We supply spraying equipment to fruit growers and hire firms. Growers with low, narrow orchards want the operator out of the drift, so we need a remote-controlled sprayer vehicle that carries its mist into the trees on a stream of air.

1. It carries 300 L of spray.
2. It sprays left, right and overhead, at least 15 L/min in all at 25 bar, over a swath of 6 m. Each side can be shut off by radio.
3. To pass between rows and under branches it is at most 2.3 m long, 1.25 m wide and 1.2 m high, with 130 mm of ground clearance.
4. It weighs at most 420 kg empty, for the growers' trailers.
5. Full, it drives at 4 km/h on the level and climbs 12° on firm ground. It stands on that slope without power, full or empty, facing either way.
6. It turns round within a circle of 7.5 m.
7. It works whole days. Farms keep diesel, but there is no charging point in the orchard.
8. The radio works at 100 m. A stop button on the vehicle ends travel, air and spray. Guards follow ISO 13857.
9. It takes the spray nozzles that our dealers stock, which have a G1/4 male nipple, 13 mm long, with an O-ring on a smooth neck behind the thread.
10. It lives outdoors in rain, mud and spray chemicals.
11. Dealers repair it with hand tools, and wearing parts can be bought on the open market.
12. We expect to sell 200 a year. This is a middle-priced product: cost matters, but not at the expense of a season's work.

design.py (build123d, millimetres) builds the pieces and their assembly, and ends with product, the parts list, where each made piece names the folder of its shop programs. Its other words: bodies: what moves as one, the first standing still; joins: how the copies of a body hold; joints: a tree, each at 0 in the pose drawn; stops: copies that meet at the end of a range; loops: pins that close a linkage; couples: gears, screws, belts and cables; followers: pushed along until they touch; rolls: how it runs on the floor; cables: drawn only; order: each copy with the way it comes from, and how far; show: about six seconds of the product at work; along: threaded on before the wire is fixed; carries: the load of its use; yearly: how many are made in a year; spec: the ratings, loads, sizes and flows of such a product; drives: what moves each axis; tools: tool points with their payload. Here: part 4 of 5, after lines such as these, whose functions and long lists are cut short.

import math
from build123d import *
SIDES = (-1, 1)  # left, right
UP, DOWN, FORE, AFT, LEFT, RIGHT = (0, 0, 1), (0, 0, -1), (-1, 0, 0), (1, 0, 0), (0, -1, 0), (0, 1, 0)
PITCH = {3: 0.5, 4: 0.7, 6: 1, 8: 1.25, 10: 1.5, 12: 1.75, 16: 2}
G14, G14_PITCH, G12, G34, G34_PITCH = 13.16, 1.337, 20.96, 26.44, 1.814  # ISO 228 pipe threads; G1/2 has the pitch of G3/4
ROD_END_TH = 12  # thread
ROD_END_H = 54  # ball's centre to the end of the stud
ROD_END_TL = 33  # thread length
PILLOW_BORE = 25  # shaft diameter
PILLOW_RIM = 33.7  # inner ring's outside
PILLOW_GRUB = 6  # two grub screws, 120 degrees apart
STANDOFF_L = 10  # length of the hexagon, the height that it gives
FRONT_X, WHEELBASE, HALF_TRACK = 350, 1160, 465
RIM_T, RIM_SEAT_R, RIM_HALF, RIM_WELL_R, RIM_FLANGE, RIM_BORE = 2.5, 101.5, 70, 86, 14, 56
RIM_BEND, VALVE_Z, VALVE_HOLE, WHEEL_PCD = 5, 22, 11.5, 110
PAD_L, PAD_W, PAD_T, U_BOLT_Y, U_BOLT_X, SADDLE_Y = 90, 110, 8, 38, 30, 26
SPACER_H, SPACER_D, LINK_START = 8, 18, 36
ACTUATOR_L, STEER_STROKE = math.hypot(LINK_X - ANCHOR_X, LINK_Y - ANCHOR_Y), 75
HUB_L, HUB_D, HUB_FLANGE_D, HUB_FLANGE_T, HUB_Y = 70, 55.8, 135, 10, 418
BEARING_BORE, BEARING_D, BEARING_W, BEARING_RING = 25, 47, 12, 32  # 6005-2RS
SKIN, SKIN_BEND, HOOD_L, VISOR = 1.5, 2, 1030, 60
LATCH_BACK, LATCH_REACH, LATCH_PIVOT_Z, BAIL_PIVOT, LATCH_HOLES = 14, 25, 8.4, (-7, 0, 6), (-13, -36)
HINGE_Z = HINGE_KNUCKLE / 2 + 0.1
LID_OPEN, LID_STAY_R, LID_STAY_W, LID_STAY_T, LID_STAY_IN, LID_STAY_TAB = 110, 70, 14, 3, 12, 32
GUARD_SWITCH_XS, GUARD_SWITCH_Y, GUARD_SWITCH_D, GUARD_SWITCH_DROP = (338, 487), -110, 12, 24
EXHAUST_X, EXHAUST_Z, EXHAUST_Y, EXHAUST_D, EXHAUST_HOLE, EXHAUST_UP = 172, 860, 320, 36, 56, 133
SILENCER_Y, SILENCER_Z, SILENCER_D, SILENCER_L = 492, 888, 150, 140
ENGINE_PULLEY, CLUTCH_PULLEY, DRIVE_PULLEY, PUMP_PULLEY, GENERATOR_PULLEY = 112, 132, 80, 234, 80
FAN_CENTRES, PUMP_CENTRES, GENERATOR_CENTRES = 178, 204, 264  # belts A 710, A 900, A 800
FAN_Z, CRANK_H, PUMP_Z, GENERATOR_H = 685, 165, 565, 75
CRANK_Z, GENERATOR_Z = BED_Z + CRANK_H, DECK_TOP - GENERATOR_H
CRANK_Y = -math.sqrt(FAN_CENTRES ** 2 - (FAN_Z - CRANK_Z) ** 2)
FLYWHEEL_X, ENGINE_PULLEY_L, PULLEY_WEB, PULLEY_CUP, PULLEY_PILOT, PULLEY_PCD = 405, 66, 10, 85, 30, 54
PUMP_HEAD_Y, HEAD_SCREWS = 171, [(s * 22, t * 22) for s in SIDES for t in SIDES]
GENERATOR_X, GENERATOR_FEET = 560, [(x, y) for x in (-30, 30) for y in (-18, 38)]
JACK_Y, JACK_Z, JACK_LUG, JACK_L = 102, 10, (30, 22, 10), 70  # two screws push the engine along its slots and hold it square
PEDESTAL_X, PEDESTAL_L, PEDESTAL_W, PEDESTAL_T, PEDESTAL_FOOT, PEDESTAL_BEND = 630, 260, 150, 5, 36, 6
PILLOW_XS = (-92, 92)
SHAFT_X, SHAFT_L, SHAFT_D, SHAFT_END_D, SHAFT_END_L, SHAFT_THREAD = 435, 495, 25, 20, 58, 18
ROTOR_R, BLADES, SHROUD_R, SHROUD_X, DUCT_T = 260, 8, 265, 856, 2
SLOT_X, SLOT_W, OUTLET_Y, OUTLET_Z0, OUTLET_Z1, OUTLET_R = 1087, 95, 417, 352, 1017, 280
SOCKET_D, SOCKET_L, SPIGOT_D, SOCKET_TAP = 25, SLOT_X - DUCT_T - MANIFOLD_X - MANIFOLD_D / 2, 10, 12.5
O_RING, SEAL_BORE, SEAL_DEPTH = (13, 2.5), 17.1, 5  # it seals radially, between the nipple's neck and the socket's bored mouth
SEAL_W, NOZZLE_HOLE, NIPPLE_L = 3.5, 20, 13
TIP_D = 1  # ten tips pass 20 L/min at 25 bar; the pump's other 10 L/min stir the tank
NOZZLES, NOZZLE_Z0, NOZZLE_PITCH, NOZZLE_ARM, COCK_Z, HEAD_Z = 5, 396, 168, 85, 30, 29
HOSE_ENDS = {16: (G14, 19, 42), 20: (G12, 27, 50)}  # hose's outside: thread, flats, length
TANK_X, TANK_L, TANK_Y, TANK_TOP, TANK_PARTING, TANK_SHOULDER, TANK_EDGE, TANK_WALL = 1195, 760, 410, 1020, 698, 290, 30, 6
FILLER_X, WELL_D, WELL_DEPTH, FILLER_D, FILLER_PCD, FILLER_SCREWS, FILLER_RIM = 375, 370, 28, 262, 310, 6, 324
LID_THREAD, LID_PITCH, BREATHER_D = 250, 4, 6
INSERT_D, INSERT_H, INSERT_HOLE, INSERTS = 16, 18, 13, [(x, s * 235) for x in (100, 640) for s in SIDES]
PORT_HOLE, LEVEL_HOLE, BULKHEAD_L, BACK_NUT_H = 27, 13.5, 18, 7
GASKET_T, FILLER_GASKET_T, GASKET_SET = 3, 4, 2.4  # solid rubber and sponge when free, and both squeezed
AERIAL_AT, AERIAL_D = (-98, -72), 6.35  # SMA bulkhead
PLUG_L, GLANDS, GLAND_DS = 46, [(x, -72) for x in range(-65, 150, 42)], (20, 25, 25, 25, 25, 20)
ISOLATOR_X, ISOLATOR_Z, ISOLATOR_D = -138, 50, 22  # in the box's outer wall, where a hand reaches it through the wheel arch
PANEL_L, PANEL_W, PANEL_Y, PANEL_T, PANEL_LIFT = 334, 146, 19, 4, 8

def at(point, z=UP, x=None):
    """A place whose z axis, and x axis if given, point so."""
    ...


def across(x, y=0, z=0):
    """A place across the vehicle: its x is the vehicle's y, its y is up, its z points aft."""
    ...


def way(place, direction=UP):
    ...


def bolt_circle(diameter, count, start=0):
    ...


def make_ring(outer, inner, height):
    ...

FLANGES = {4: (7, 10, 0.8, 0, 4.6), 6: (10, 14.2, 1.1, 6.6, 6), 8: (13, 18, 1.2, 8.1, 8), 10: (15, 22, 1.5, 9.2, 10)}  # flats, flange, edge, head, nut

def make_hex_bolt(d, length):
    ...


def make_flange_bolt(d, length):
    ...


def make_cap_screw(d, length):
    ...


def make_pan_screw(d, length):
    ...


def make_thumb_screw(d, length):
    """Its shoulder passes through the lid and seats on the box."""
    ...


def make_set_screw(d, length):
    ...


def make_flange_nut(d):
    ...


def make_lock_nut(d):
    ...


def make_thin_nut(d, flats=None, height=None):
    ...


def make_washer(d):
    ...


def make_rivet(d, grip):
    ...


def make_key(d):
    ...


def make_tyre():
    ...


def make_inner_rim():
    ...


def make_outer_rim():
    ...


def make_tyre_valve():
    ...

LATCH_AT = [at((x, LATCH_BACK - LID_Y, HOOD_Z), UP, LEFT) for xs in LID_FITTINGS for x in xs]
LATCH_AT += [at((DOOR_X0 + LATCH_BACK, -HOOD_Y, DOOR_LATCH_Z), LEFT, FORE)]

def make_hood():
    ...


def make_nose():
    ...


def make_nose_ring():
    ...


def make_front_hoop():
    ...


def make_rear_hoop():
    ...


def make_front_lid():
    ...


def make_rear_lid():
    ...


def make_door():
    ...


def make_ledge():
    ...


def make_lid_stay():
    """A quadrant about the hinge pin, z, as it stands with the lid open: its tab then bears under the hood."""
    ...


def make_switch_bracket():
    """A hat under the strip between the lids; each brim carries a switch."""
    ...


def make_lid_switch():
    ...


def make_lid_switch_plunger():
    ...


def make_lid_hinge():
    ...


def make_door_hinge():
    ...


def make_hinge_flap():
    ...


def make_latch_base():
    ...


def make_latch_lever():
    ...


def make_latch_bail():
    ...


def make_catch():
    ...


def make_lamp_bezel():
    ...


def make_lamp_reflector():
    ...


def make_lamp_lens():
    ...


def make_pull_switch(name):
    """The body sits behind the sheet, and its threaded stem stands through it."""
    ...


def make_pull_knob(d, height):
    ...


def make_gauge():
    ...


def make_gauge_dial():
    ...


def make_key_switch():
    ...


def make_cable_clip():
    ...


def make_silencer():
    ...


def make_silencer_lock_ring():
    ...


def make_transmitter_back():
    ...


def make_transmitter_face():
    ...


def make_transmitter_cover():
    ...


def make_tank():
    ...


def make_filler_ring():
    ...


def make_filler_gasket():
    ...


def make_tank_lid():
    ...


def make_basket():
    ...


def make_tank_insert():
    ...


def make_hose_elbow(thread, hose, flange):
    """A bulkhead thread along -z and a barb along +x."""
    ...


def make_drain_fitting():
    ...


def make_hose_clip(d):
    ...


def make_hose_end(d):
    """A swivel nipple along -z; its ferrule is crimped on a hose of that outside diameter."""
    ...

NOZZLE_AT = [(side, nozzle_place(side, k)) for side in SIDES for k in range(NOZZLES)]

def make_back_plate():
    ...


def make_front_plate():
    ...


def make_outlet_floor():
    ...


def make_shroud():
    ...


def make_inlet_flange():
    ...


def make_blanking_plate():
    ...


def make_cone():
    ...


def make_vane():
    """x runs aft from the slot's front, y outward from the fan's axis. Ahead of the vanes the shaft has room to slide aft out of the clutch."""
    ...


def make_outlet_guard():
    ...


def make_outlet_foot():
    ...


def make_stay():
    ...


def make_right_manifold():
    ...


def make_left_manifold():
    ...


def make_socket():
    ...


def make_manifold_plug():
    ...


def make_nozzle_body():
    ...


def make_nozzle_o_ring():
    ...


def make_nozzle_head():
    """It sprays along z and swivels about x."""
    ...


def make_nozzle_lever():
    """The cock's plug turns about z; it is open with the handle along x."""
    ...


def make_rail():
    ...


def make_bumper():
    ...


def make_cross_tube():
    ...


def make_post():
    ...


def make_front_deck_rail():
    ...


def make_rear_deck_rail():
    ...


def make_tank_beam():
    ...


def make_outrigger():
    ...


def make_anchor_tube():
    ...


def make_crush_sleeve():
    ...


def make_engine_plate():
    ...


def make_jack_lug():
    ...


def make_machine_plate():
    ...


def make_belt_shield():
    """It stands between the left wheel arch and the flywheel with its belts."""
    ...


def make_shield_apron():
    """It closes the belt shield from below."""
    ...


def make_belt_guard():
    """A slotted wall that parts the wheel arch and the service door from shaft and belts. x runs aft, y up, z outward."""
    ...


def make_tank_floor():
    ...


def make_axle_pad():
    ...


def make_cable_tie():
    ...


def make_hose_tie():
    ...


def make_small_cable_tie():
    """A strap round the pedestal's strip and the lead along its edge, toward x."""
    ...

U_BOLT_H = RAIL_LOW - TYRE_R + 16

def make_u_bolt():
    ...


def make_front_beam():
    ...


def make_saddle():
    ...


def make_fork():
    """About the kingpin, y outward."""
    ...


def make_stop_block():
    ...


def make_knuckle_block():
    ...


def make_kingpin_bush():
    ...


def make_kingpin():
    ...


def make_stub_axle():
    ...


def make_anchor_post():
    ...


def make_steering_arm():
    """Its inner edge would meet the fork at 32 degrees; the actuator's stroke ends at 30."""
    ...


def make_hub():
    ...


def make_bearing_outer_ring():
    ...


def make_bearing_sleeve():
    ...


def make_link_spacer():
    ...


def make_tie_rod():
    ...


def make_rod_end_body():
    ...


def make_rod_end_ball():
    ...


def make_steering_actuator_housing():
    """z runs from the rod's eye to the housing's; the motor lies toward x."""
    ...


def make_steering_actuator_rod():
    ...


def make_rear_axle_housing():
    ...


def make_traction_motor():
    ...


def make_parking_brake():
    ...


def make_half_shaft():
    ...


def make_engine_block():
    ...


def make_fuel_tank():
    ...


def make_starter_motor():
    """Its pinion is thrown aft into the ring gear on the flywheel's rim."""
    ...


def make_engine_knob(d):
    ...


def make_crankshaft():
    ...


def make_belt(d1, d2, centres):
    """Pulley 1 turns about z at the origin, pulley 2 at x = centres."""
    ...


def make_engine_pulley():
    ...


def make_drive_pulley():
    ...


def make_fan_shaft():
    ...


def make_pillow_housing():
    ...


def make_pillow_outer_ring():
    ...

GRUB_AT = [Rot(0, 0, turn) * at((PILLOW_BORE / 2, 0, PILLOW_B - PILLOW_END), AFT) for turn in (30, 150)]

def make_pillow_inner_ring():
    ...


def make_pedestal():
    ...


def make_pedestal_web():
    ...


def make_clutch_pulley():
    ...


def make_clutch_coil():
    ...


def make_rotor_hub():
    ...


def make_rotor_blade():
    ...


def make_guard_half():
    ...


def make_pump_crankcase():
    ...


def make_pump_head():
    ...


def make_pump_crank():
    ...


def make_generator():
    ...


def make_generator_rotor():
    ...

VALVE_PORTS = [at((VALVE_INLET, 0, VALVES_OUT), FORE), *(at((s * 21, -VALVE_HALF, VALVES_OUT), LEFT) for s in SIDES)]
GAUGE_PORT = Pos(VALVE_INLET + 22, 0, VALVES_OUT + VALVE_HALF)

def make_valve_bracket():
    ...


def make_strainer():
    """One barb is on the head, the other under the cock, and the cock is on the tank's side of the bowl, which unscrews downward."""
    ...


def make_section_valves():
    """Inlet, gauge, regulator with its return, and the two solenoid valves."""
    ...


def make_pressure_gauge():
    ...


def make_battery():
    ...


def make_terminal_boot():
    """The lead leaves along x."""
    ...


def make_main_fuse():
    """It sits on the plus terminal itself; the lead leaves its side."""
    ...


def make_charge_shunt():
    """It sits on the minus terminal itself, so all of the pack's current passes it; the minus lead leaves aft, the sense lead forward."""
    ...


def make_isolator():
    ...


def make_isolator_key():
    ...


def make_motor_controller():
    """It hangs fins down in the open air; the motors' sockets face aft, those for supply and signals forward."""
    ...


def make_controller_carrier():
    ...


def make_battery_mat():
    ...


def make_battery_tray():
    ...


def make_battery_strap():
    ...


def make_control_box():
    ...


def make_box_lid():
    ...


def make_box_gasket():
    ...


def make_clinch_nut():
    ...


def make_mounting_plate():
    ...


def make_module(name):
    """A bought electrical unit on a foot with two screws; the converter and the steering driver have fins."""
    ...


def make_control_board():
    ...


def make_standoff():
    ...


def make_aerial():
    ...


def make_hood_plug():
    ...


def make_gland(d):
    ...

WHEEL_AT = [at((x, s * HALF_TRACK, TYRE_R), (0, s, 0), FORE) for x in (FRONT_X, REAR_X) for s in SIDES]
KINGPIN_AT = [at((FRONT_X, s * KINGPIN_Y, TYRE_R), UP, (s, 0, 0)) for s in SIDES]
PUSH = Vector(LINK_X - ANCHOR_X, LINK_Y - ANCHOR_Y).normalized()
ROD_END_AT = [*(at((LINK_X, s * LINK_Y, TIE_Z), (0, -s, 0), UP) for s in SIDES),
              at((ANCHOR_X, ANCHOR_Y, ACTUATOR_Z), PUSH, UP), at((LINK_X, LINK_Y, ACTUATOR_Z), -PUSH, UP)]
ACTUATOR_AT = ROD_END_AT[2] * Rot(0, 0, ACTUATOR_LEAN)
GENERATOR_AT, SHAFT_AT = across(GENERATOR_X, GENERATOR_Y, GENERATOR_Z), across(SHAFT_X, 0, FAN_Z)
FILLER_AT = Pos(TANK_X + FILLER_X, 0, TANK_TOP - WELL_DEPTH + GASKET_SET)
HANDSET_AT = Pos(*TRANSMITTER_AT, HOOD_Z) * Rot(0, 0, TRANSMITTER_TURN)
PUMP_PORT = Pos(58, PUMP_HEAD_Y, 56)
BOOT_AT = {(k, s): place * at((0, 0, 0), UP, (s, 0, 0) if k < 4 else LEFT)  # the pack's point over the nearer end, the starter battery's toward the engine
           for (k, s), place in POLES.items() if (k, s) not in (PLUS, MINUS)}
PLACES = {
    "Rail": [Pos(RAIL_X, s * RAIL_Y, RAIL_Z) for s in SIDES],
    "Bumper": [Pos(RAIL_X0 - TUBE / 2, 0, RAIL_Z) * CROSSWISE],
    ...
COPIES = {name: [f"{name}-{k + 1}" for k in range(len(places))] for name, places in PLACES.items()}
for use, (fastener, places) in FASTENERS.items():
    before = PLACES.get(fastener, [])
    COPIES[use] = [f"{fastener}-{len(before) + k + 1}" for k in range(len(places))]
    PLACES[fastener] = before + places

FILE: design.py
PLACE = {f"{name}-{k + 1}": place for name, places in PLACES.items() for k, place in enumerate(places)}


def placed(name, piece):
    return [place * piece for place in PLACES[name]]


if __name__ == "__main__":
    assembly = Compound(children=[
        *placed("Rail", make_rail()),  # Rail
        *placed("Bumper", make_bumper()),  # Bumper
        *placed("Cross tube", make_cross_tube()),  # Cross tube
        *placed("Post", make_post()),  # Post
        *placed("Front deck rail", make_front_deck_rail()),  # Front deck rail
        *placed("Rear deck rail", make_rear_deck_rail()),  # Rear deck rail
        *placed("Tank beam", make_tank_beam()),  # Tank beam
        *placed("Outrigger", make_outrigger()),  # Outrigger
        *placed("Anchor tube", make_anchor_tube()),  # Anchor tube
        *placed("Anchor post", make_anchor_post()),  # Anchor post
        *placed("Crush sleeve", make_crush_sleeve()),  # Crush sleeve
        *placed("Engine plate", make_engine_plate()),  # Engine plate
        *placed("Machine plate", make_machine_plate()),  # Machine plate
        *placed("Belt shield", make_belt_shield()),  # Belt shield
        *placed("Shield apron", make_shield_apron()),  # Shield apron
        *placed("Belt guard", make_belt_guard()),  # Belt guard
        *placed("Jack lug", make_jack_lug()),  # Jack lug
        *placed("Controller carrier", make_controller_carrier()),  # Controller carrier
        *placed("Tank floor", make_tank_floor()),  # Tank floor
        *placed("Axle pad", make_axle_pad()),  # Axle pad
        *placed("U-bolt", make_u_bolt()),  # U-bolt
        *placed("Front beam", make_front_beam()),  # Front beam
        *placed("Saddle", make_saddle()),  # Saddle
        *placed("Fork", make_fork()),  # Fork
        *placed("Stop block", make_stop_block()),  # Stop block
        *placed("Knuckle block", make_knuckle_block()),  # Knuckle block
        *placed("Stub axle", make_stub_axle()),  # Stub axle
        *placed("Steering arm", make_steering_arm()),  # Steering arm
        *placed("Kingpin bush", make_kingpin_bush()),  # Kingpin bush
        *placed("Kingpin", make_kingpin()),  # Kingpin
        *placed("Hub", make_hub()),  # Hub
        *placed("Hub bearing inner ring", make_ring(BEARING_RING, BEARING_BORE, BEARING_W)),  # Hub bearing inner ring
        *placed("Hub bearing outer ring", make_bearing_outer_ring()),  # Hub bearing outer ring
        *placed("Bearing sleeve", make_bearing_sleeve()),  # Bearing sleeve
        *placed("Tie rod", make_tie_rod()),  # Tie rod
        *placed("Rod end body", make_rod_end_body()),  # Rod end body
        *placed("Rod end ball", make_rod_end_ball()),  # Rod end ball
        *placed("Link spacer", make_link_spacer()),  # Link spacer
        *placed("Steering actuator housing", make_steering_actuator_housing()),  # Steering actuator housing
        *placed("Steering actuator rod", make_steering_actuator_rod()),  # Steering actuator rod
        *placed("Rear axle housing", make_rear_axle_housing()),  # Rear axle housing
        *placed("Traction motor", make_traction_motor()),  # Traction motor
        *placed("Parking brake", make_parking_brake()),  # Parking brake
        *placed("Half shaft", make_half_shaft()),  # Half shaft
        *placed("Tyre", make_tyre()),  # Tyre
        *placed("Outer rim", make_outer_rim()),  # Outer rim
        *placed("Inner rim", make_inner_rim()),  # Inner rim
        *placed("Tyre valve", make_tyre_valve()),  # Tyre valve
        *placed("Engine block", make_engine_block()),  # Engine block
        *placed("Fuel tank", make_fuel_tank()),  # Fuel tank
        *placed("Starter motor", make_starter_motor()),  # Starter motor
        *placed("Oil filler", make_engine_knob(36)),  # Oil filler
        *placed("Speed knob", make_engine_knob(16)),  # Speed knob
        *placed("Crankshaft", make_crankshaft()),  # Crankshaft
        *placed("Silencer", make_silencer()),  # Silencer
        *placed("Silencer lock ring", make_silencer_lock_ring()),  # Silencer lock ring
        *placed("Engine pulley", make_engine_pulley()),  # Engine pulley
        *placed("Fan belt", make_belt(ENGINE_PULLEY, CLUTCH_PULLEY, FAN_CENTRES)),  # Fan belt
        *placed("Pump belt", make_belt(DRIVE_PULLEY, PUMP_PULLEY, PUMP_CENTRES)),  # Pump belt
        *placed("Generator belt", make_belt(ENGINE_PULLEY, GENERATOR_PULLEY, GENERATOR_CENTRES)),  # Generator belt
        *placed("Generator", make_generator()),  # Generator
        *placed("Generator rotor", make_generator_rotor()),  # Generator rotor
        *placed("Pedestal", make_pedestal()),  # Pedestal
        *placed("Pedestal web", make_pedestal_web()),  # Pedestal web
        *placed("Pillow housing", make_pillow_housing()),  # Pillow housing
        *placed("Pillow outer ring", make_pillow_outer_ring()),  # Pillow outer ring
        *placed("Pillow inner ring", make_pillow_inner_ring()),  # Pillow inner ring
        *placed("Pillow grub screw", make_set_screw(PILLOW_GRUB, 5)),  # Pillow grub screw
        *placed("Fan shaft", make_fan_shaft()),  # Fan shaft
        *placed("End key", make_key(SHAFT_END_D)),  # End key
        *placed("Pulley key", make_key(SHAFT_D)),  # Pulley key
        *placed("Drive pulley", make_drive_pulley()),  # Drive pulley
        *placed("Clutch pulley", make_clutch_pulley()),  # Clutch pulley
        *placed("Clutch coil", make_clutch_coil()),  # Clutch coil
        *placed("Rotor hub", make_rotor_hub()),  # Rotor hub
        *placed("Rotor blade", make_rotor_blade()),  # Rotor blade
        *placed("Guard half", make_guard_half()),  # Guard half
        *placed("Pump crankcase", make_pump_crankcase()),  # Pump crankcase
        *placed("Pump head", make_pump_head()),  # Pump head
        *placed("Pump crank", make_pump_crank()),  # Pump crank
        *placed("Front plate", make_front_plate()),  # Front plate
        *placed("Back plate", make_back_plate()),  # Back plate
        *placed("Outlet floor", make_outlet_floor()),  # Outlet floor
        *placed("Shroud", make_shroud()),  # Shroud
        *placed("Inlet flange", make_inlet_flange()),  # Inlet flange
        *placed("Blanking plate", make_blanking_plate()),  # Blanking plate
        *placed("Cone", make_cone()),  # Cone
        *placed("Vane", make_vane()),  # Vane
        *placed("Outlet guard", make_outlet_guard()),  # Outlet guard
        *placed("Outlet foot", make_outlet_foot()),  # Outlet foot
        *placed("Stay", make_stay()),  # Stay
        *placed("Left manifold", make_left_manifold()),  # Left manifold
        *placed("Right manifold", make_right_manifold()),  # Right manifold
        *placed("Socket", make_socket()),  # Socket
        *placed("Manifold plug", make_manifold_plug()),  # Manifold plug
        *placed("Nozzle O-ring", make_nozzle_o_ring()),  # Nozzle O-ring
        *placed("Hose O-ring", make_nozzle_o_ring()),  # Hose O-ring
        *placed("Nozzle body", make_nozzle_body()),  # Nozzle body
        *placed("Nozzle head", make_nozzle_head()),  # Nozzle head
        *placed("Nozzle lever", make_nozzle_lever()),  # Nozzle lever
        *placed("Valve bracket", make_valve_bracket()),  # Valve bracket
        *placed("Strainer", make_strainer()),  # Strainer
        *placed("Section valves", make_section_valves()),  # Section valves
        *placed("Pressure gauge", make_pressure_gauge()),  # Pressure gauge
        *placed("Tank", make_tank()),  # Tank
        *placed("Filler ring", make_filler_ring()),  # Filler ring
        *placed("Basket", make_basket()),  # Basket
        *placed("Tank lid", make_tank_lid()),  # Tank lid
        *placed("Tank insert", make_tank_insert()),  # Tank insert
        *placed("Filler gasket", make_filler_gasket()),  # Filler gasket
        *placed("Port elbow", make_hose_elbow(G34, 19, 42)),  # Port elbow
        *placed("Drain fitting", make_drain_fitting()),  # Drain fitting
        *placed("Port gasket", make_ring(42, PORT_HOLE, GASKET_T)),  # Port gasket
        *placed("Port nut", make_thin_nut(G34, 36, BACK_NUT_H)),  # Port nut
        *placed("Level elbow", make_hose_elbow(G14, 8, 22)),  # Level elbow
        *placed("Level gasket", make_ring(22, LEVEL_HOLE, GASKET_T)),  # Level gasket
        *placed("Level nut", make_thin_nut(G14, 22, BACK_NUT_H)),  # Level nut
        *placed("Hose clip 26", make_hose_clip(26)),  # Hose clip 26
        *placed("Hose end 20", make_hose_end(20)),  # Hose end 20
        *placed("Hose end 16", make_hose_end(16)),  # Hose end 16
        *placed("Hose clip 11", make_hose_clip(11)),  # Hose clip 11
        *placed("Battery tray", make_battery_tray()),  # Battery tray
        *placed("Battery mat", make_battery_mat()),  # Battery mat
        *placed("Battery", make_battery()),  # Battery
        *placed("Battery strap", make_battery_strap()),  # Battery strap
        *placed("Starter battery", make_battery()),  # Starter battery
        *placed("Main fuse", make_main_fuse()),  # Main fuse
        *placed("Charge shunt", make_charge_shunt()),  # Charge shunt
        *placed("Terminal boot", make_terminal_boot()),  # Terminal boot
        *placed("Isolator", make_isolator()),  # Isolator
        *placed("Isolator key", make_isolator_key()),  # Isolator key
        *placed("Isolator nut", make_thin_nut(ISOLATOR_D, 27, 5)),  # Isolator nut
        *placed("Motor controller", make_motor_controller()),  # Motor controller
        *placed("Control box", make_control_box()),  # Control box
        *placed("Box lid", make_box_lid()),  # Box lid
        *placed("Box gasket", make_box_gasket()),  # Box gasket
        *placed("Mounting plate", make_mounting_plate()),  # Mounting plate
        *placed("Plate spacer", make_ring(12, 6.4, PANEL_LIFT)),  # Plate spacer
        *placed("Converter", make_module("Converter")),  # Converter
        *placed("Steering driver", make_module("Steering driver")),  # Steering driver
        *placed("Contactor", make_module("Contactor")),  # Contactor
        *placed("Minus bar", make_module("Minus bar")),  # Minus bar
        *placed("Gauge fuse", make_module("Gauge fuse")),  # Gauge fuse
        *placed("Radio receiver", make_module("Radio receiver")),  # Radio receiver
        *placed("Control board", make_control_board()),  # Control board
        *placed("Standoff", make_standoff()),  # Standoff
        *placed("Hood plug", make_hood_plug()),  # Hood plug
        *placed("Gland", make_gland(GLAND_DS[0])),  # Gland
        *placed("Multi-hole gland", make_gland(GLAND_DS[1])),  # Multi-hole gland
        *placed("Gland nut", make_thin_nut(GLAND_DS[0], 26, 6)),  # Gland nut
        *placed("Large gland nut", make_thin_nut(GLAND_DS[1], 30, 6)),  # Large gland nut
        *placed("Aerial", make_aerial()),  # Aerial
        *placed("Aerial nut", make_thin_nut(AERIAL_D, 9, 3)),  # Aerial nut
        *placed("Clinch nut", make_clinch_nut()),  # Clinch nut
        *placed("Front hoop", make_front_hoop()),  # Front hoop
        *placed("Rear hoop", make_rear_hoop()),  # Rear hoop
        *placed("Nose ring", make_nose_ring()),  # Nose ring
        *placed("Hood", make_hood()),  # Hood
        *placed("Nose", make_nose()),  # Nose
        *placed("Front lid", make_front_lid()),  # Front lid
        *placed("Rear lid", make_rear_lid()),  # Rear lid
        *placed("Door", make_door()),  # Door
        *placed("Ledge", make_ledge()),  # Ledge
        *placed("Lid stay", make_lid_stay()),  # Lid stay
        *placed("Switch bracket", make_switch_bracket()),  # Switch bracket
        *placed("Lid switch", make_lid_switch()),  # Lid switch
        *placed("Lid switch plunger", make_lid_switch_plunger()),  # Lid switch plunger
        *placed("Lid switch nut", make_thin_nut(GUARD_SWITCH_D, 14, 3)),  # Lid switch nut
        *placed("Lid hinge", make_lid_hinge()),  # Lid hinge
        *placed("Door hinge", make_door_hinge()),  # Door hinge
        *placed("Hinge flap", make_hinge_flap()),  # Hinge flap
        *placed("Latch base", make_latch_base()),  # Latch base
        *placed("Latch lever", make_latch_lever()),  # Latch lever
        *placed("Latch bail", make_latch_bail()),  # Latch bail
        *placed("Catch", make_catch()),  # Catch
        *placed("Lamp bezel", make_lamp_bezel()),  # Lamp bezel
        *placed("Lamp reflector", make_lamp_reflector()),  # Lamp reflector
        *placed("Lamp lens", make_lamp_lens()),  # Lamp lens
        *placed("Emergency stop switch", make_pull_switch("stop")),  # Emergency stop switch
        *placed("Emergency stop button", make_pull_knob(32, 38)),  # Emergency stop button
        *placed("Stop switch nut", make_thin_nut(10, 14, 4)),  # Stop switch nut
        *placed("Light switch", make_pull_switch("light")),  # Light switch
        *placed("Light switch knob", make_pull_knob(22, 30)),  # Light switch knob
        *placed("Light switch nut", make_thin_nut(8, 12, 3)),  # Light switch nut
        *placed("Gauge", make_gauge()),  # Gauge
        *placed("Gauge dial", make_gauge_dial()),  # Gauge dial
        *placed("Gauge nut", make_ring(62, 52, 8)),  # Gauge nut
        *placed("Key switch", make_key_switch()),  # Key switch
        *placed("Key switch nut", make_thin_nut(20, 24, 4)),  # Key switch nut
        *placed("Cable clip", make_cable_clip()),  # Cable clip
        *placed("Cable tie", make_cable_tie()),  # Cable tie
        *placed("Hose tie", make_hose_tie()),  # Hose tie
        *placed("Small cable tie", make_small_cable_tie()),  # Small cable tie
        *placed("Transmitter back", make_transmitter_back()),  # Transmitter back
        *placed("Transmitter face", make_transmitter_face()),  # Transmitter face
        *placed("Transmitter cover", make_transmitter_cover()),  # Transmitter cover
        *placed("Flange nut M10", make_flange_nut(10)),  # Flange nut M10
        *placed("Washer M12", make_washer(12)),  # Washer M12
        *placed("Lock nut M12", make_lock_nut(12)),  # Lock nut M12
        *placed("Washer M16", make_washer(16)),  # Washer M16
        *placed("Lock nut M16", make_lock_nut(16)),  # Lock nut M16
        *placed("Hex bolt M12x55", make_hex_bolt(12, 55)),  # Hex bolt M12x55
        *placed("Hex bolt M12x80", make_hex_bolt(12, 80)),  # Hex bolt M12x80
        *placed("Thin nut M12", make_thin_nut(12)),  # Thin nut M12
        *placed("Flange bolt M10x16", make_flange_bolt(10, 16)),  # Flange bolt M10x16
        *placed("Flange bolt M10x35", make_flange_bolt(10, 35)),  # Flange bolt M10x35
        *placed("Cap screw M8x25", make_cap_screw(8, 25)),  # Cap screw M8x25
        *placed("Flange bolt M8x20", make_flange_bolt(8, 20)),  # Flange bolt M8x20
        *placed("Flange bolt M8x25", make_flange_bolt(8, 25)),  # Flange bolt M8x25
        *placed("Cap screw M8x70", make_cap_screw(8, 70)),  # Cap screw M8x70
        *placed("Flange nut M8", make_flange_nut(8)),  # Flange nut M8
        *placed("Flange bolt M6x12", make_flange_bolt(6, 12)),  # Flange bolt M6x12
        *placed("Set screw M6x8", make_set_screw(6, 8)),  # Set screw M6x8
        *placed("Large washer M8", make_washer(8)),  # Large washer M8
        *placed("Flange bolt M8x16", make_flange_bolt(8, 16)),  # Flange bolt M8x16
        *placed("Large washer M6", make_washer(6)),  # Large washer M6
        *placed("Thread-lock bolt M6x12", make_hex_bolt(6, 12)),  # Thread-lock bolt M6x12
        *placed("Hex bolt M8x55", make_hex_bolt(8, 55)),  # Hex bolt M8x55
        *placed("Hex bolt M8x70", make_hex_bolt(8, JACK_L)),  # Hex bolt M8x70
        *placed("Sealing screw", make_pan_screw(4, 20)),  # Sealing screw
        *placed("Stainless nut", make_flange_nut(4)),  # Stainless nut
        *placed("Flange bolt M6x16", make_flange_bolt(6, 16)),  # Flange bolt M6x16
        *placed("Flange nut M6", make_flange_nut(6)),  # Flange nut M6
        *placed("Thread-lock screw M4x8", make_pan_screw(4, 8)),  # Thread-lock screw M4x8
        *placed("Thumb screw", make_thumb_screw(4, 10)),  # Thumb screw
        *placed("Cap screw M3x6", make_cap_screw(3, 6)),  # Cap screw M3x6
        *placed("Cap screw M6x20", make_cap_screw(6, 20)),  # Cap screw M6x20
        *placed("Thread-lock bolt M6x10", make_hex_bolt(6, 10)),  # Thread-lock bolt M6x10
        *placed("Rivet", make_rivet(4, 2 * SKIN)),  # Rivet
        *placed("Pan screw M4x30", make_pan_screw(4, 30)),  # Pan screw M4x30
        *placed("Flange nut M4", make_flange_nut(4)),  # Flange nut M4
    ])


# ---------------------------------------------------------------- the product

def each(*names):
    """Copies by the name of a piece or of a set of fasteners; a copy's or a group's own name stands for itself."""
    return [copy for name in names for copy in COPIES.get(name, [name])]


def share(k, count, *names):
    """The k-th of count equal shares of each of these: those of one side, one wheel or one lid."""
    return [copy for name in names for copy in COPIES[name][k * len(COPIES[name]) // count:(k + 1) * len(COPIES[name]) // count]]


def made(material, finish, *names, **more):
    return {name: {"folder": name.lower().replace(" ", "_"), "material": material, "finish": finish, **more} for name in names}


def bought(what, material, finish, grams, *threads):
    return {"bought": what, "material": material, "finish": finish, "grams": grams, **({"threads": list(threads)} if threads else {})}


def thread(male, d, z0, z1, spot=(0, 0), pitch=None, place=Location()):
    start, end = (tuple((place * Pos(*spot, z)).position) for z in (z0, z1))
    return {"male": male, "d": d, "pitch": pitch or PITCH[d], "from": start, "to": end}


LIME, BLACK, ZINC = "#b0dc08 paint", "black paint", "zinc steel"
ENGINE = "horizontal single-cylinder diesel engine R180, hopper-cooled, 5.7 kW at 2600 rpm, with 12 V starter, relay and ring gear, charging coil and fuel solenoid"
AXLE = "twin-motor transaxle, for each wheel: gearbox 50:1, 220 N m, brushless motor 48 V 1500 W with Hall encoder, spring-applied brake"
ACTUATOR = "electric linear actuator 48 V, 2500 N, 35 mm/s, stroke 150, self-locking, with end switches and potentiometer"
PUMP = "three-plunger sprayer pump, 30 L/min at 750 rpm, 25 bar, with air chamber and pulley 241 2A"
VALVES = "sprayer control unit 40 bar: relief regulator, gauge port, two solenoid section valves 12 V 12 W, shut without power"
ISOLATOR = "battery isolator switch 48 V 100 A, M22 stem, IP67, with key"
LID_SWITCH = "plunger limit switch, M12 stem, 12 V 15 A, sealed, 5 mm overtravel"
GENERATOR = "generator 48 V 1500 W with pulley 80, 40 A fuse, and charge regulator with shunt feedback, set to 55 V and a charge limit of 5 A, with a half-current input"
CLUTCH = "electromagnetic clutch 12 V 36 W, 40 N m, with pulley 132 2A, bore 20"
ROTOR = "axial fan impeller 520, eight blades, bore 20"
HUB_BEARING = f"sealed deep-groove ball bearing 6005-2RS, {BEARING_BORE} x {BEARING_D} x {BEARING_W}"
PILLOW = "pillow block UCP205, shaft 25, 36.5 high, bolts 105 apart"
NOZZLE = f"brass spray nozzle on a G1/4 swivel nipple: shut-off cock, and tilting head with ceramic tip {TIP_D:.1f}, both held by the friction of their packings"
ROD_END = "rod end M12, male, right-hand, bore 12, 19 kN"
HINGE = "butt hinge 64 x 44 x 1.5, steel, for welding"
LATCH = "toggle latch 75 x 30, sprung wire bail, zinc steel, 750 N"
LAMP = "oval LED headlamp 228 x 120, 12 V 9 W"
STOP = "push-pull emergency stop switch, 32 mm head, M10 stem, 1 NC, 12 V 10 A"
LIGHT = "pull switch, M8 stem, 12 V 10 A"
GAUGE = "battery voltmeter 52 mm, 48 V"
FILLER = "vented screw lid 300 mm for sprayer tanks, with ring and strainer basket"
HANDSET = "radio transmitter, 12 keys, 433 MHz, 200 m, in a clear splash cover"

PIECES = {
    **made("mild steel S235", BLACK, "Rail", "Bumper", "Cross tube", "Post", "Front deck rail", "Rear deck rail", "Tank beam", "Outrigger", "Anchor tube",
           "Engine plate", "Machine plate", "Tank floor", "Axle pad", "Front beam", "Saddle", "Fork", "Pedestal", "Front hoop", "Rear hoop", "Nose ring",
           "Battery tray", "Battery strap", "Crush sleeve", "Belt shield", "Jack lug", "Controller carrier", "Stop block", "Pedestal web"),
    **made("foam", "black rubber", "Battery mat", "Box gasket"),  # soft closed-cell EPDM
    **made("structural steel S355", BLACK, "Knuckle block", "Stub axle", "Steering arm", "Anchor post"),
    **made("steel C45", ZINC, "Kingpin", "Hub", "Tie rod"),
    **made("free-cutting steel 11SMnPb30", ZINC, "Link spacer", "Bearing sleeve", "Stay"),
    **made("steel C45", "blackened steel", "Fan shaft", "Engine pulley", "Drive pulley"),
    **made("steel DC01", BLACK, "Outer rim", "Inner rim", "Control box", "Box lid", "Shield apron", "Belt guard"),
    **made("mild steel S235", ZINC, "Mounting plate"),
    **made("steel DC01", LIME, "Hood", "Nose", "Front lid", "Rear lid", "Door", "Ledge", "Front plate", "Back plate", "Outlet floor", "Shroud",
           "Blanking plate", "Cone", "Vane", "Lid stay", "Switch bracket"),
    **made("mild steel S235", LIME, "Inlet flange", "Outlet foot", "Valve bracket"),
    **made("stainless steel 304", "stainless steel", "Left manifold", "Right manifold", "Manifold plug"),
    **made("stainless steel 304", "stainless steel", "Socket", threads=[thread(False, G14, SOCKET_L - SEAL_DEPTH, SOCKET_L - SOCKET_TAP, pitch=G14_PITCH)]),
    **made("HDPE", "#aaec00 plastic", "Tank"),
    **made("FR4", "green", "Control board"),
    "U-bolt": bought("U-bolt M10 for 50 mm tube, class 8.8, zinc plated", "steel", ZINC, 145,
                     *(thread(True, 10, U_BOLT_H - 35, U_BOLT_H, (s * U_BOLT_X, 0)) for s in SIDES)),
    "Kingpin bush": bought("flanged sintered bush 18 x 24 x 18, flange 30 x 3", "sintered bronze", "bronze", 29),
    "Hub bearing inner ring": bought(HUB_BEARING, "bearing steel 100Cr6", "bright steel", 27),
    "Hub bearing outer ring": bought(HUB_BEARING, "bearing steel 100Cr6 with rubber seals", "bright steel", 53),
    "Rod end body": bought(ROD_END, "zinc steel", ZINC, 59, thread(True, ROD_END_TH, -ROD_END_H, ROD_END_TL - ROD_END_H)),
    "Rod end ball": bought(ROD_END, "bearing steel", "chrome", 26),
    "Steering actuator housing": bought(ACTUATOR, "aluminium", "aluminium", 2600, thread(False, 12, ACTUATOR_L - LINK_START, ACTUATOR_L - LINK_START - 22)),
    "Steering actuator rod": bought(ACTUATOR, "stainless steel", "chrome", 450, thread(False, 12, LINK_START, LINK_START + 22)),
    "Rear axle housing": bought(AXLE, "steel", BLACK, 14000),
    "Traction motor": bought(AXLE, "aluminium", "dark grey paint", 7000),
    "Parking brake": bought(AXLE, "steel", BLACK, 2500),
    "Half shaft": bought(AXLE, "steel", ZINC, 3000, *(thread(False, 10, HALF_TRACK - RIM_T, HALF_TRACK - RIM_T - HUB_FLANGE_T, p) for p in bolt_circle(WHEEL_PCD, 4, 45))),
    "Tyre": bought("pneumatic tubeless ATV tyre 19x7-8, lugged, 6 ply, 250 kg at 2 bar and 10 km/h", "rubber", "black rubber", 4300),
    "Tyre valve": bought("snap-in tyre valve TR412", "rubber EPDM", "black rubber", 7),
    "Engine block": bought(ENGINE, "cast iron", "dark grey paint", 42000,
                           thread(False, EXHAUST_D, 0, -22, pitch=2, place=at((EXHAUST_X, EXHAUST_Y - CRANK_Y, EXHAUST_Z - CRANK_Z), RIGHT))),
    "Fuel tank": bought(ENGINE, "steel", BLACK, 2500),
    "Starter motor": bought(ENGINE, "steel", BLACK, 2600),
    "Oil filler": bought(ENGINE, "PA6", "#d8283c plastic", 20),
    "Speed knob": bought(ENGINE, "PA6", "#d8283c plastic", 8),
    "Crankshaft": bought(ENGINE, "cast iron", "cast iron", 22000, *(thread(False, 8, FLYWHEEL_X, FLYWHEEL_X - 20, p) for p in bolt_circle(PULLEY_PCD, 3))),
    "Silencer": bought("drum silencer for R180 diesel, M36 x 2 inlet", "steel", "aluminium", 1300,
                       thread(True, EXHAUST_D, 12, -18, pitch=2, place=at((EXHAUST_Y - SILENCER_Y, EXHAUST_Z - SILENCER_Z, 0), AFT))),
    "Silencer lock ring": bought("slotted round lock nut M36 x 2, 46 x 8", "steel", "blackened steel", 38, thread(False, EXHAUST_D, 0, 8, pitch=2)),

    **{name: {**bought(f"{kind}, 13 x 8, inside length {length}", "rubber", "black rubber", round(0.108 * length)), "flexible": True}
       for name, kind, length in (("Fan belt", "cogged V-belt AX", 710), ("Generator belt", "link V-belt A", 800),
                                  ("Pump belt", "link V-belt A", 900))},  # a link belt is closed round its pulleys, and shortened link by link
    "Generator": bought(GENERATOR, "aluminium", "dark grey paint", 4500,
                        *(thread(False, 8, 0, -18, place=at((y, GENERATOR_H, x), RIGHT)) for x, y in GENERATOR_FEET)),
    "Generator rotor": bought(GENERATOR, "steel", "blackened steel", 2500),
    "Pillow housing": bought(PILLOW, "cast iron", "green paint", 610),
    "Pillow outer ring": bought(PILLOW, "bearing steel 100Cr6 with rubber seals", "bright steel", 105),
    "Pillow inner ring": bought(PILLOW, "bearing steel 100Cr6", "bright steel", 86,
                                *(thread(False, PILLOW_GRUB, (PILLOW_RIM - PILLOW_BORE) / 2, 0, pitch=0.75, place=place) for place in GRUB_AT)),
    "Pillow grub screw": bought("cup-point set screw M6 x 0.75 x 5 for insert bearing UC205, with thread lock", "steel", "blackened steel", 1, thread(True, PILLOW_GRUB, 0, -5, pitch=0.75)),
    "End key": bought("parallel key DIN6885 A 6 x 6 x 32, steel C45", "steel C45", "bright steel", 9),
    "Pulley key": bought("parallel key DIN6885 A 8 x 7 x 32, steel C45", "steel C45", "bright steel", 13),
    "Clutch pulley": bought(CLUTCH, "steel", "blackened steel", 1500),
    "Clutch coil": bought(CLUTCH, "steel", ZINC, 800),
    "Rotor hub": bought(ROTOR, "aluminium A380", "aluminium", 1100),
    "Rotor blade": bought(ROTOR, "PA6-GF30", "#d8d8d0 plastic", 110),
    "Guard half": bought("half of a split wire fan guard 560, rings at 10, zinc plated", "steel", ZINC, 570),
    "Outlet guard": bought("round wire fan guard 530, rings at 20, bare steel, for welding", "mild steel S235", LIME, 790),
    "Pump crankcase": bought(PUMP, "aluminium A380", BLACK, 3800, *(thread(False, 8, 0, -18, place=at((x, 142, z), RIGHT)) for x, z in HEAD_SCREWS)),
    "Pump head": bought(PUMP, "brass", "brass", 3200, thread(False, G12, 0, -14, pitch=G34_PITCH, place=PUMP_PORT)),
    "Pump crank": bought(PUMP, "ductile iron", "dark grey paint", 3500),
    "Nozzle body": bought(NOZZLE, "brass", "brass", 170, thread(True, G14, -SEAL_DEPTH - DUCT_T, -NIPPLE_L, pitch=G14_PITCH)),
    **{name: {"bought": "ORING 13x2.5", "material": "rubber FKM"} for name in ("Nozzle O-ring", "Hose O-ring")},
    "Nozzle head": bought(NOZZLE, "brass", "brass", 60),
    "Nozzle lever": bought(NOZZLE, "brass", "#c0141e paint", 35),
    "Strainer": bought("suction strainer with shut-off cock at its inlet, 50 mesh, 19 mm barbs", "PP", "black plastic", 320),
    "Section valves": bought(VALVES, "brass", "brass", 1800, thread(False, G12, 0, -14, pitch=G34_PITCH, place=VALVE_PORTS[0]),
                             *(thread(False, G14, -SEAL_DEPTH, -14, pitch=G14_PITCH, place=port) for port in VALVE_PORTS[1:]),
                             thread(False, G14, 0, -14, pitch=G14_PITCH, place=GAUGE_PORT)),
    "Pressure gauge": bought("glycerine pressure gauge 50 mm, 0 to 60 bar, G1/4 at the back, with its seal", "stainless steel", "stainless steel", 120,
                             thread(True, G14, 0, -11, pitch=G14_PITCH)),
    **{f"Hose end {d}": bought(f"crimped swivel end for spray hose {inside} x {d}, 60 bar, male {size}", "brass", "brass", grams,
                               thread(True, HOSE_ENDS[d][0], start, -11, pitch=pitch))
       for d, inside, size, start, pitch, grams in ((16, 10, "G1/4", -SEAL_DEPTH, G14_PITCH, 55), (20, 13, "G1/2 with its seal", 0, G34_PITCH, 110))},
    "Filler ring": bought(FILLER, "PP", "black plastic", 260, thread(False, LID_THREAD, 10, -10, pitch=LID_PITCH)),
    "Tank lid": bought(FILLER, "PP", "black plastic", 420, thread(True, LID_THREAD, 10, -8.8, pitch=LID_PITCH)),
    "Basket": bought(FILLER, "PP", "white plastic", 240),
    "Tank insert": bought("self-tapping threaded insert for plastics, M8, 16 x 18, brass", "brass", "brass", 20,
                          thread(False, 8, 0, INSERT_H), thread(True, INSERT_D, 0, INSERT_H, pitch=-4)),
    "Port elbow": bought("bulkhead elbow G3/4 with barb for hose 19 mm, brass", "brass", "brass", 160, thread(True, G34, 0, -BULKHEAD_L, pitch=G34_PITCH)),
    "Drain fitting": bought("bulkhead drain G3/4 with sealed screw cap", "PP-GF30", "black plastic", 35, thread(True, G34, 0, -BULKHEAD_L, pitch=G34_PITCH)),
    "Port nut": bought("back nut G3/4, brass", "brass", "brass", 34, thread(False, G34, 0, BACK_NUT_H, pitch=G34_PITCH)),
    "Level elbow": bought("bulkhead elbow G1/4 with barb for hose 8 mm, acetal", "acetal (POM)", "white plastic", 8, thread(True, G14, 0, -BULKHEAD_L, pitch=G14_PITCH)),
    "Level nut": bought("back nut G1/4, acetal", "acetal (POM)", "white plastic", 3, thread(False, G14, 0, BACK_NUT_H, pitch=G14_PITCH)),
    **{name: bought(f"flat gasket {size} x {GASKET_T}, FKM", "rubber FKM", "black rubber", grams)
       for name, size, grams in (("Port gasket", "42 x 27", 4), ("Level gasket", "22 x 13.5", 1))},
    "Filler gasket": bought(f"flat gasket {FILLER_RIM} x {FILLER_D} x {FILLER_GASKET_T}, soft closed-cell EPDM foam", "foam", "black rubber", 17),
    **{f"Hose clip {d}": bought(f"worm-drive hose clip {size}, DIN 3017, stainless", "stainless steel", "stainless steel", grams)
       for d, size, grams in ((26, "20-32 x 9", 16), (11, "8-12 x 5", 2))},
    "Battery": bought("sealed lead-acid traction battery 12 V 20 Ah", "ABS", "black plastic", 6200),
    "Starter battery": bought("sealed lead-acid starter battery 12 V 20 Ah, 270 A cold", "ABS", "black plastic", 5800),
    "Terminal boot": bought("angled insulating boot for a battery terminal, 16 mm2", "rubber EPDM", "black rubber", 4),
    "Isolator": bought(ISOLATOR, "PA6-GF30", "black plastic", 110, thread(True, ISOLATOR_D, 0, 14, pitch=1.5)),
    "Isolator key": bought(ISOLATOR, "PA6", "black plastic", 10),
    "Isolator nut": bought("panel nut M22 x 1.5", "PA6", "black plastic", 3, thread(False, ISOLATOR_D, 0, 5, pitch=1.5)),
    "Motor controller": bought("two-channel brushless motor controller 48 V, 2 x 60 A peak, two brake outputs, potted IP67, with keyed plugs, the supply's for 16 mm2",
                               "aluminium", "aluminium", 1700),
    "Converter": bought("DC-DC converter 48 V to 12 V, 15 A, with 7.5 A fuse in its plus lead", "aluminium", "aluminium", 260),
    "Steering driver": bought("H-bridge motor driver 48 V 10 A, with 10 A fuse in its plus lead", "aluminium", "black paint", 140),
    "Contactor": bought("DC contactor 48 V 100 A, coil 12 V", "PBT-GF30", "black plastic", 280),
    "Main fuse": bought("slow battery-terminal fuse 58 V 80 A, in a covered holder with terminal clamp", "PBT-GF30", "#c0141e plastic", 50),
    "Charge shunt": bought("current shunt 150 A 50 mV, in a covered holder with terminal clamp and keyed sense plug", "PBT-GF30", "black plastic", 60),
    "Gauge fuse": bought("blade fuse 58 V 1 A in holder", "PBT-GF30", "#c0141e plastic", 20),
    "Minus bar": bought("covered busbar 100 A, six studs", "PBT-GF30", "black plastic", 70),
    "Radio receiver": bought("radio receiver 433 MHz, 5 V, serial output, with aerial lead", "ABS", "#f08018 plastic", 40),
    "Plate spacer": bought("aluminium spacer 12 x 6.4 x 8", "aluminium", "aluminium", 2),
    "Standoff": bought("male-female hexagon standoff M3 x 10 + 6, 5.5 across flats, brass", "brass", "brass", 2,
                       thread(True, 3, -0.75, -6), thread(False, 3, STANDOFF_L, STANDOFF_L - 6)),
    **{name: bought(f"cable gland M{d} x 1.5, {seal}, nylon, IP68", "PA6", "black plastic", grams, thread(True, d, 0, -9, pitch=1.5))
       for name, d, seal, grams in (("Gland", GLAND_DS[0], "cable 7 to 13 mm", 13), ("Multi-hole gland", GLAND_DS[1], "with a sealing hole for each lead", 20))},
    "Hood plug": bought("circular panel connector M20 x 1.5, 6 poles, 15 A, IP68, with keyed cable plug and cord grip", "PA6", "black plastic", 24,
                        thread(True, GLAND_DS[-1], 0, -9, pitch=1.5)),
    **{name: bought(f"gland locknut M{d} x 1.5, nylon", "PA6", "black plastic", 2, thread(False, d, 0, 6, pitch=1.5))
       for name, d in zip(("Gland nut", "Large gland nut"), GLAND_DS)},
    "Aerial": bought("rubber stub antenna 433 MHz on SMA bulkhead connector", "brass", "black plastic", 9, thread(True, AERIAL_D, 0, -10, pitch=0.706)),
    "Aerial nut": bought("SMA panel nut 1/4-36", "brass", "brass", 1, thread(False, AERIAL_D, 0, 3, pitch=0.706)),
    "Cable clip": bought("P-clip for 10 mm cable, M6 hole, nylon", "PA6", "black plastic", 2),
    **{name: {**bought("cable tie 4.8 x 250, nylon, 220 N", "PA6", "black plastic", 2), "flexible": True} for name in ("Cable tie", "Hose tie")},
    "Small cable tie": {**bought("cable tie 4.8 x 120, nylon, 220 N", "PA6", "black plastic", 1), "flexible": True},
    "Clinch nut": {"bought": "CLINCH M4"},
    **{name: bought(HINGE, "mild steel S235", LIME, 22) for name in ("Lid hinge", "Door hinge", "Hinge flap")},
    **{name: bought(LATCH, "zinc steel", "chrome", grams) for name, grams in (("Latch base", 9), ("Latch lever", 12))},
    "Latch bail": bought(LATCH, "spring steel", "chrome", 9),
    "Catch": bought("catch plate for toggle latch 75, zinc steel", "zinc steel", "chrome", 6),
    "Lid switch": bought(LID_SWITCH, "PBT-GF30", "black plastic", 45, thread(True, GUARD_SWITCH_D, 0, 16, pitch=1)),
    "Lid switch plunger": bought(LID_SWITCH, "stainless steel", "stainless steel", 5),
    "Lid switch nut": bought("panel nut M12 x 1", "brass", "chrome", 1.4, thread(False, GUARD_SWITCH_D, 0, 3, pitch=1)),
    "Lamp bezel": bought(LAMP, "ABS", "#d9dbde plastic", 90),
    "Lamp reflector": bought(LAMP, "aluminium", "chrome", 220),
    "Lamp lens": bought(LAMP, "PC", "clear", 50),
    "Emergency stop switch": bought(STOP, "zinc", ZINC, 40, thread(True, 10, 0, 9, pitch=1)),
    "Emergency stop button": bought(STOP, "PA6", "#e8303a plastic", 8),
    "Stop switch nut": bought("panel nut M10 x 1", "brass", "chrome", 3, thread(False, 10, 0, 4, pitch=1)),
    "Light switch": bought(LIGHT, "zinc", ZINC, 35, thread(True, 8, 0, 9, pitch=0.75)),
    "Light switch knob": bought(LIGHT, "PA6", "black plastic", 5),
    "Light switch nut": bought("panel nut M8 x 0.75", "brass", "brass", 2, thread(False, 8, 0, 3, pitch=0.75)),
    "Gauge": bought(GAUGE, "stainless steel", "chrome", 90, thread(True, 52, 0, -42, pitch=1.5)),
    "Gauge dial": bought(GAUGE, "aluminium", "white paint", 5),
    "Gauge nut": bought("ring nut M52 x 1.5 for panel gauge", "PA6", "black plastic", 8, thread(False, 52, 0, 8, pitch=1.5)),
    "Key switch": bought("ignition key switch off-on-start, M20, with two keys", "zinc", "chrome", 90, thread(True, 20, 0, -38, pitch=1)),
    "Key switch nut": bought("panel nut M20 x 1", "brass", "chrome", 6, thread(False, 20, 0, 4, pitch=1)),
    "Transmitter back": bought(HANDSET, "PA6-GF30", "dark grey plastic", 170),
    "Transmitter face": bought(HANDSET, "PA6-GF30", "#f58a1e plastic", 110),
    "Transmitter cover": bought(HANDSET, "PC", "clear", 70),
    **{f"Flange bolt M{d}x{n}": bought(f"hex flange bolt M{d} x {n}, class 8.8, zinc plated, DIN 6921, with thread lock", "steel, class 8.8", ZINC, grams,
                                       thread(True, d, -2 * PITCH[d], -n))
       for d, n, grams in ((6, 12, 7), (6, 16, 8), (8, 16, 16), (8, 20, 17), (8, 25, 19), (10, 16, 24), (10, 35, 35))},
    **{f"Flange nut M{d}": bought(f"serrated flange nut M{d}, class 8, zinc plated, DIN 6923", "steel, class 8", ZINC, grams, thread(False, d, 0, FLANGES[d][4]))
       for d, grams in ((4, 1.5), (6, 4), (8, 8), (10, 13))},
    **{f"{kind} {size}": {"bought": f"{standard} {size}"} for kind, standard, sizes in (
        ("Hex bolt", "ISO4017", ("M8x55", "M8x70", "M12x55", "M12x80")), ("Cap screw", "ISO4762", ("M3x6", "M6x20", "M8x25", "M8x70")),
        ("Thread-lock bolt", "ISO4017", ("M6x10", "M6x12")), ("Thread-lock screw", "ISO7045", ("M4x8",)),  # with a nylon locking patch, DIN 267-28
        ("Pan screw", "ISO7045", ("M4x30",)), ("Set screw", "ISO4026", ("M6x8",)), ("Lock nut", "ISO7040", ("M12", "M16")),
        ("Thin nut", "ISO4035", ("M12",)), ("Washer", "ISO7089", ("M12", "M16"))) for size in sizes},
    "Large washer M6": bought("large or penny washer ISO7093 M6, 18 x 1.6, zinc steel", "zinc steel", ZINC, 3),
    "Large washer M8": bought("large or penny washer M8, 30 x 1.5, zinc steel", "zinc steel", ZINC, 8),
    "Sealing screw": bought("pan head screw M4 x 20, stainless A2, with an O-ring under its head", "stainless steel", "stainless steel", 3, thread(True, 4, -1.4, -20)),
    "Thumb screw": bought("slotted knurled shoulder screw M4 x 10, shoulder 8 x 3, with thread lock", "stainless steel", "stainless steel", 7, thread(True, 4, -3, -10)),
    "Stainless nut": bought("self-locking flange nut M4, stainless A2", "stainless steel", "stainless steel", 1.5, thread(False, 4, 0, FLANGES[4][4])),
    "Rivet": {"bought": "RIVET 4x3"},
}

HANDS = ("left", "right")
WHEELS = [f"{hand} {end} wheel" for end in ("front", "rear") for hand in HANDS]
FLAP_STOPS = {"front lid": (LID_OPEN, "Lid stay-1", "Hood-1"), "rear lid": (LID_OPEN, "Lid stay-2", "Hood-1"), "door": (172.4, "Latch lever-5", "Tank-1")}
FLAPS = tuple(FLAP_STOPS)
LATCHES, HEADS = range(1, len(LATCH_AT) + 1), range(1, 2 * NOZZLES + 1)

BODIES = {
    "frame": ["Rail-1"],
    **{f"{hand} knuckle": share(k, 2, "Knuckle block", "Stub axle", "Steering arm", "Kingpin bush", "Hub bearing inner ring", "Bearing sleeve",
                                "hub washers", "hub nuts", "link nuts")
       + each(f"{hand} link bolt", f"Link spacer-{k + 1}", f"Rod end ball-{k + 1}") + k * ["Link spacer-3", "Rod end ball-4"] for k, hand in enumerate(HANDS)},
    "tie rod": ["Tie rod-1", *share(0, 2, "Rod end body", "jam nuts")],
    "actuator rod": ["Steering actuator rod-1", *share(2, 4, "Rod end body", "jam nuts")],
    "actuator": ["Steering actuator housing-1", *share(3, 4, "Rod end body", "jam nuts")],
    **{wheel: share(k, 4, "Tyre", "Outer rim", "Inner rim", "Tyre valve", "wheel bolts")
       + (share(k, 2, "Hub", "Hub bearing outer ring") if k < 2 else share(k - 2, 2, "Half shaft")) for k, wheel in enumerate(WHEELS)},
    "crank": each("Crankshaft", "Engine pulley", "pulley screws"),
    "fan": each("Fan shaft", "End key", "Pulley key", "Drive pulley", "Clutch pulley", "Rotor hub", "Rotor blade", "Pillow inner ring",
                "Pillow grub screw", "pulley set screw", "shaft washers", "shaft bolts"),
    "pump": each("Pump crank"),
    "generator": each("Generator rotor"),
    **{flap: each(flap.capitalize()) + share(k, 3, "Hinge flap") + each("Lid stay")[k:k + 1]
       + [c for n in LATCHES if (n - 1) // 2 == k for c in share(n - 1, 5, "Latch base", "latch rivets")]
       for k, flap in enumerate(FLAPS)},
    **{f"latch {n}": [f"Latch lever-{n}"] for n in LATCHES},
    **{f"bail {n}": [f"Latch bail-{n}"] for n in LATCHES},
    **{f"nozzle {n}": [f"Nozzle head-{n}"] for n in HEADS},
    **{f"cock {n}": [f"Nozzle lever-{n}"] for n in HEADS},
    "tank lid": each("Tank lid"),
    "transmitter": each("Transmitter back", "Transmitter face", "Transmitter cover"),
}


def hinge(moves, on, place, axis=UP, **more):
    """A hinge about an axis of that place, named after the body that it moves."""
    return {"name": moves, "type": "hinge", "on": on, "moves": moves, "at": tuple(place.position), "axis": way(place, axis), **more}


def unlatched(k):
    return {f"latch {n}": 120 for n in LATCHES if (n - 1) // 2 == k}


JOINTS = [
    *(hinge(f"{hand} knuckle", "frame", place) for hand, place in zip(HANDS, KINGPIN_AT)),
    hinge("tie rod", "right knuckle", ROD_END_AT[1], AFT),  # the four rod ends are ball joints that work in one plane
    hinge("actuator rod", "frame", ROD_END_AT[2], AFT),
    {"name": "steering", "type": "slide", "on": "actuator rod", "moves": "actuator", "at": tuple((ACTUATOR_AT * Pos(0, 0, 250)).position),
     "axis": tuple(PUSH), "range": [-STEER_STROKE, STEER_STROKE]},
    *(hinge(wheel, on, Pos(place.position), LEFT) for wheel, on, place in zip(WHEELS, ("left knuckle", "right knuckle", "frame", "frame"), WHEEL_AT)),
    hinge("crank", "frame", PLACE["Engine pulley-1"]),
    hinge("fan", "frame", across(PEDESTAL_X + PILLOW_XS[0], 0, FAN_Z)),
    hinge("pump", "frame", PLACE["Pump crank-1"]),
    hinge("generator", "frame", GENERATOR_AT),
    *(hinge(flap, "frame", PLACES["Hinge flap"][2 * k] * Pos(0, 0, HINGE_Z), RIGHT, range=[0, reach], after=unlatched(k), holds_by="hand")
      for k, (flap, (reach, *_)) in enumerate(FLAP_STOPS.items())),
    # shut, a latch holds itself 2.4 past centre; only open is it held by hand
    *(hinge(f"latch {n}", FLAPS[(n - 1) // 2], LATCH_AT[n - 1] * Pos(0, 0, LATCH_PIVOT_Z), RIGHT, range=[0, 120], holds_by="hand") for n in LATCHES),
    *(hinge(f"bail {n}", f"latch {n}", LATCH_AT[n - 1] * Pos(*BAIL_PIVOT), LEFT, range=[0, 120]) for n in LATCHES),
    *(hinge(f"nozzle {n}", "frame", PLACE[f"Nozzle head-{n}"], AFT, range=[-25, 25], holds_by=[f"Nozzle body-{n}", f"Nozzle head-{n}"]) for n in HEADS),
    *(hinge(f"cock {n}", "frame", PLACE[f"Nozzle lever-{n}"], (0, 0, NOZZLE_AT[n - 1][0] * (-1 if n % NOZZLES == 1 else 1)), range=[0, 90],
            holds_by=[f"Nozzle body-{n}", f"Nozzle lever-{n}"]) for n in HEADS),
    {"name": "tank lid", "type": "screw", "on": "frame", "moves": "tank lid", "at": tuple(FILLER_AT.position), "axis": UP,
     "pitch": LID_PITCH, "range": [0, 1800], "comes_out": True},
    {"name": "transmitter", "type": "slide", "on": "frame", "moves": "transmitter", "at": tuple(HANDSET_AT.position), "axis": UP, "range": [0, 500], "loose": True},
]


def joined(kind, these, those):
    """Joins each of these to its share of those, or all to the same one."""
    return [[copy, those[k * len(those) // len(these)], kind] for k, copy in enumerate(these)]


def all_joined(kind, these, those):
    return [[a, b, kind] for a in these for b in those]


JOINS = [  # MIG fillet welds; TIG on the stainless manifolds; spot welds on ledges and hinges
    *all_joined("weld", each("Bumper", "Outrigger-2", "Controller carrier") + each("Cross tube")[:4], each("Rail")),
    *([copy, f"Rail-{k % 2 + 1}", "weld"] for k, copy in enumerate(each("Post", "Axle pad"))),
    *([copy, f"{'Front' if PLACE[copy].position.X < SLOT_X else 'Rear'} deck rail-{k % 2 + 1}", "weld"] for k, copy in enumerate(each("Post"))),
    *all_joined("weld", each("Outrigger-1", "Engine plate", "Machine plate") + each("Cross tube")[4:], each("Front deck rail")),
    *joined("weld", each("Cross tube")[4:] + each("Jack lug"), each("Engine plate")),
    *joined("weld", each("Shield apron", "Pedestal web"), each("Belt shield", "Pedestal")),
    *joined("weld", each("Stop block"), each("Fork") + 3 * each("Machine plate")),
    *joined("weld", each("Belt shield"), each("Machine plate")),
    *all_joined("weld", each("Tank beam"), each("Rear deck rail", "Tank floor")),
    *joined("weld", each("Rail-1", "Anchor post"), each("Anchor tube")),
    *([copy, f"Rail-{k % 2 + 1}" if k < 8 else f"Outrigger-{k // 2 - 3}", "weld"] for k, copy in enumerate(each("Crush sleeve"))),  # dressed flush
    *joined("weld", each("Saddle", "Fork"), each("Front beam")),
    *joined("weld", each("Stub axle"), each("Knuckle block")),
    *joined("weld", each("Steering arm"), each("Knuckle block")),
    *joined("press", each("Kingpin bush"), each("Knuckle block")),
    *joined("press", each("Hub bearing outer ring"), each("Hub")),
    *joined("weld", each("Outer rim"), each("Inner rim")),
    *joined("press", each("Tyre"), each("Outer rim")),  # the beads are levered over the lip and seated by air
    *joined("press", each("Tyre"), each("Inner rim")),
    *joined("press", each("Tyre valve"), each("Outer rim")),  # it also snaps behind the hole
    *joined("weld", each("Inlet flange", "Vane", "Outlet guard", "Front plate"), each("Shroud")),
    *all_joined("weld", each("Blanking plate", "Outlet floor"), each("Front plate", "Back plate")),
    *all_joined("weld", each("Valve bracket"), each("Front plate", "Inlet flange")),
    *joined("weld", each("Cone"), each("Back plate")),
    *joined("weld", each("Outlet foot"), each("Front plate", "Back plate")),
    *(join for name in ("Socket", "Manifold plug") for join in joined("weld", each(name), each("Left manifold", "Right manifold"))),
    *([boot, each("Battery", "Starter battery")[k], "press"] for boot, (k, _) in zip(each("Terminal boot"), BOOT_AT)),
    ["Main fuse-1", "Battery-1", "clamp"],
    ["Charge shunt-1", "Battery-4", "clamp"],
    *joined("glue", each("Battery mat", "Box gasket"), 6 * each("Battery tray") + each("Machine plate", "Box lid")),
    *joined("press", each("Clinch nut"), each("Control box")),
    *joined("tie", each("Cable tie"), ["Rail-1"]),
    *joined("tie", each("Hose tie"), 2 * ["Cross tube-2"] + 2 * ["Cross tube-1"] + ["Rail-2"]),
    *joined("tie", each("Small cable tie"), each("Pedestal")),
    *joined("weld", each("Nose ring"), each("Front hoop")),
    *joined("weld", each("Ledge", "Switch bracket", "Lid hinge"), each("Hood")),
    *joined("weld", each("Lid stay"), each("Front lid", "Rear lid")),
    *joined("weld", each("Hinge flap"), each("Front lid", "Rear lid", "Door")),
]


def put(names, direction, travel):
    return {"put": each(*names), "from": tuple(direction), "travel": travel}


def steer(names, *path):
    return {"put": each(*names), "path": [tuple(move) for move in path]}


def sideways(name, lift, reach):
    """Fasteners under an overhang come in from their own side of the vehicle."""
    return [steer([copy for copy in each(name) if s * PLACE[copy].position.Y > 0], (0, 0, lift), (0, s * reach, 0)) for s in SIDES]


def drive(*names, travel=30, axis=UP):
    """Steps that bring each of these in along its own axis."""
    steps = []
    for name in names:
        ways = {}
        for copy in each(name):
            ways.setdefault(tuple(round(v, 5) for v in way(PLACE[copy], axis)), []).append(copy)
        steps += [put(copies, direction, travel) for direction, copies in ways.items()]
    return steps


def group(name, first, *steps):
    return {"group": name, "steps": [{"put": each(*first)}, *steps]}


def knuckle_steps(k):
    hand, out, inward = HANDS[k], (0, SIDES[k], 0), (0, -SIDES[k], 0)
    rings = [share(2 * k + j, 4, "Hub bearing inner ring", "Hub bearing outer ring") for j in (0, 1)]
    return [group(f"{hand} knuckle", share(k, 2, "Knuckle block"), put(share(k, 2, "Stub axle"), out, 30), put(share(k, 2, "Steering arm"), FORE, 30),
                  *drive(*share(k, 2, "Kingpin bush"))),
            put([f"@{hand} knuckle"], out, 100), put(share(k, 2, "Kingpin"), UP, 125), *drive(*share(k, 2, "kingpin washers", "kingpin nuts")),
            group(f"{hand} hub", share(k, 2, "Hub"), put(rings[0], inward, 30), put(share(k, 2, "Bearing sleeve"), out, 80), put(rings[1], out, 30)),
            put([f"@{hand} hub"], out, 120), *drive(*share(k, 2, "hub washers", "hub nuts"), travel=40)]


def rod_end_steps(k):
    back = way(ROD_END_AT[k], DOWN)
    return [group(f"rod end {k + 1}", share(k, 4, "Rod end body", "Rod end ball"), *drive(*share(k, 4, "jam nuts"))), put([f"@rod end {k + 1}"], back, 30)]


def wheel_steps(k):
    out = way(WHEEL_AT[k])
    return [group(WHEELS[k], share(k, 4, "Inner rim"), put(share(k, 4, "Outer rim"), out, 30), *drive(*share(k, 4, "Tyre valve"), axis=DOWN, travel=50),
                  put(share(k, 4, "Tyre"), out, 200)),
            put([f"@{WHEELS[k]}"], out, 200), put(share(k, 4, "wheel bolts"), out, 110)]


def manifold_steps(k):
    return [group(f"{HANDS[k]} manifold", [f"{HANDS[k].capitalize()} manifold"], *drive(*share(k, 2, "Socket", "Manifold plug"))),
            steer([f"@{HANDS[k]} manifold"], (-10, 0, 0), (0, 320 * SIDES[k], 0)),
            *(steer(share(n, 2 * NOZZLES, *names), (15, 0, 0), way(place, (150 * side, 0, 0)))
              for n, (side, place) in enumerate(NOZZLE_AT) if side == SIDES[k] for names in (["Nozzle O-ring"], ["Nozzle body", "Nozzle head", "Nozzle lever"]))]


def through_filler(*names):
    """An arm brings these in through the filler opening."""
    steps = []
    for copy in each(*names):
        free = (PLACE[copy] * Pos(0, 0, 40)).position
        steps.append(steer([copy], way(PLACE[copy], (0, 0, 40)), (TANK_X + FILLER_X - free.X, -free.Y, 0), (0, 0, TANK_TOP + 40 - free.Z)))
    return steps
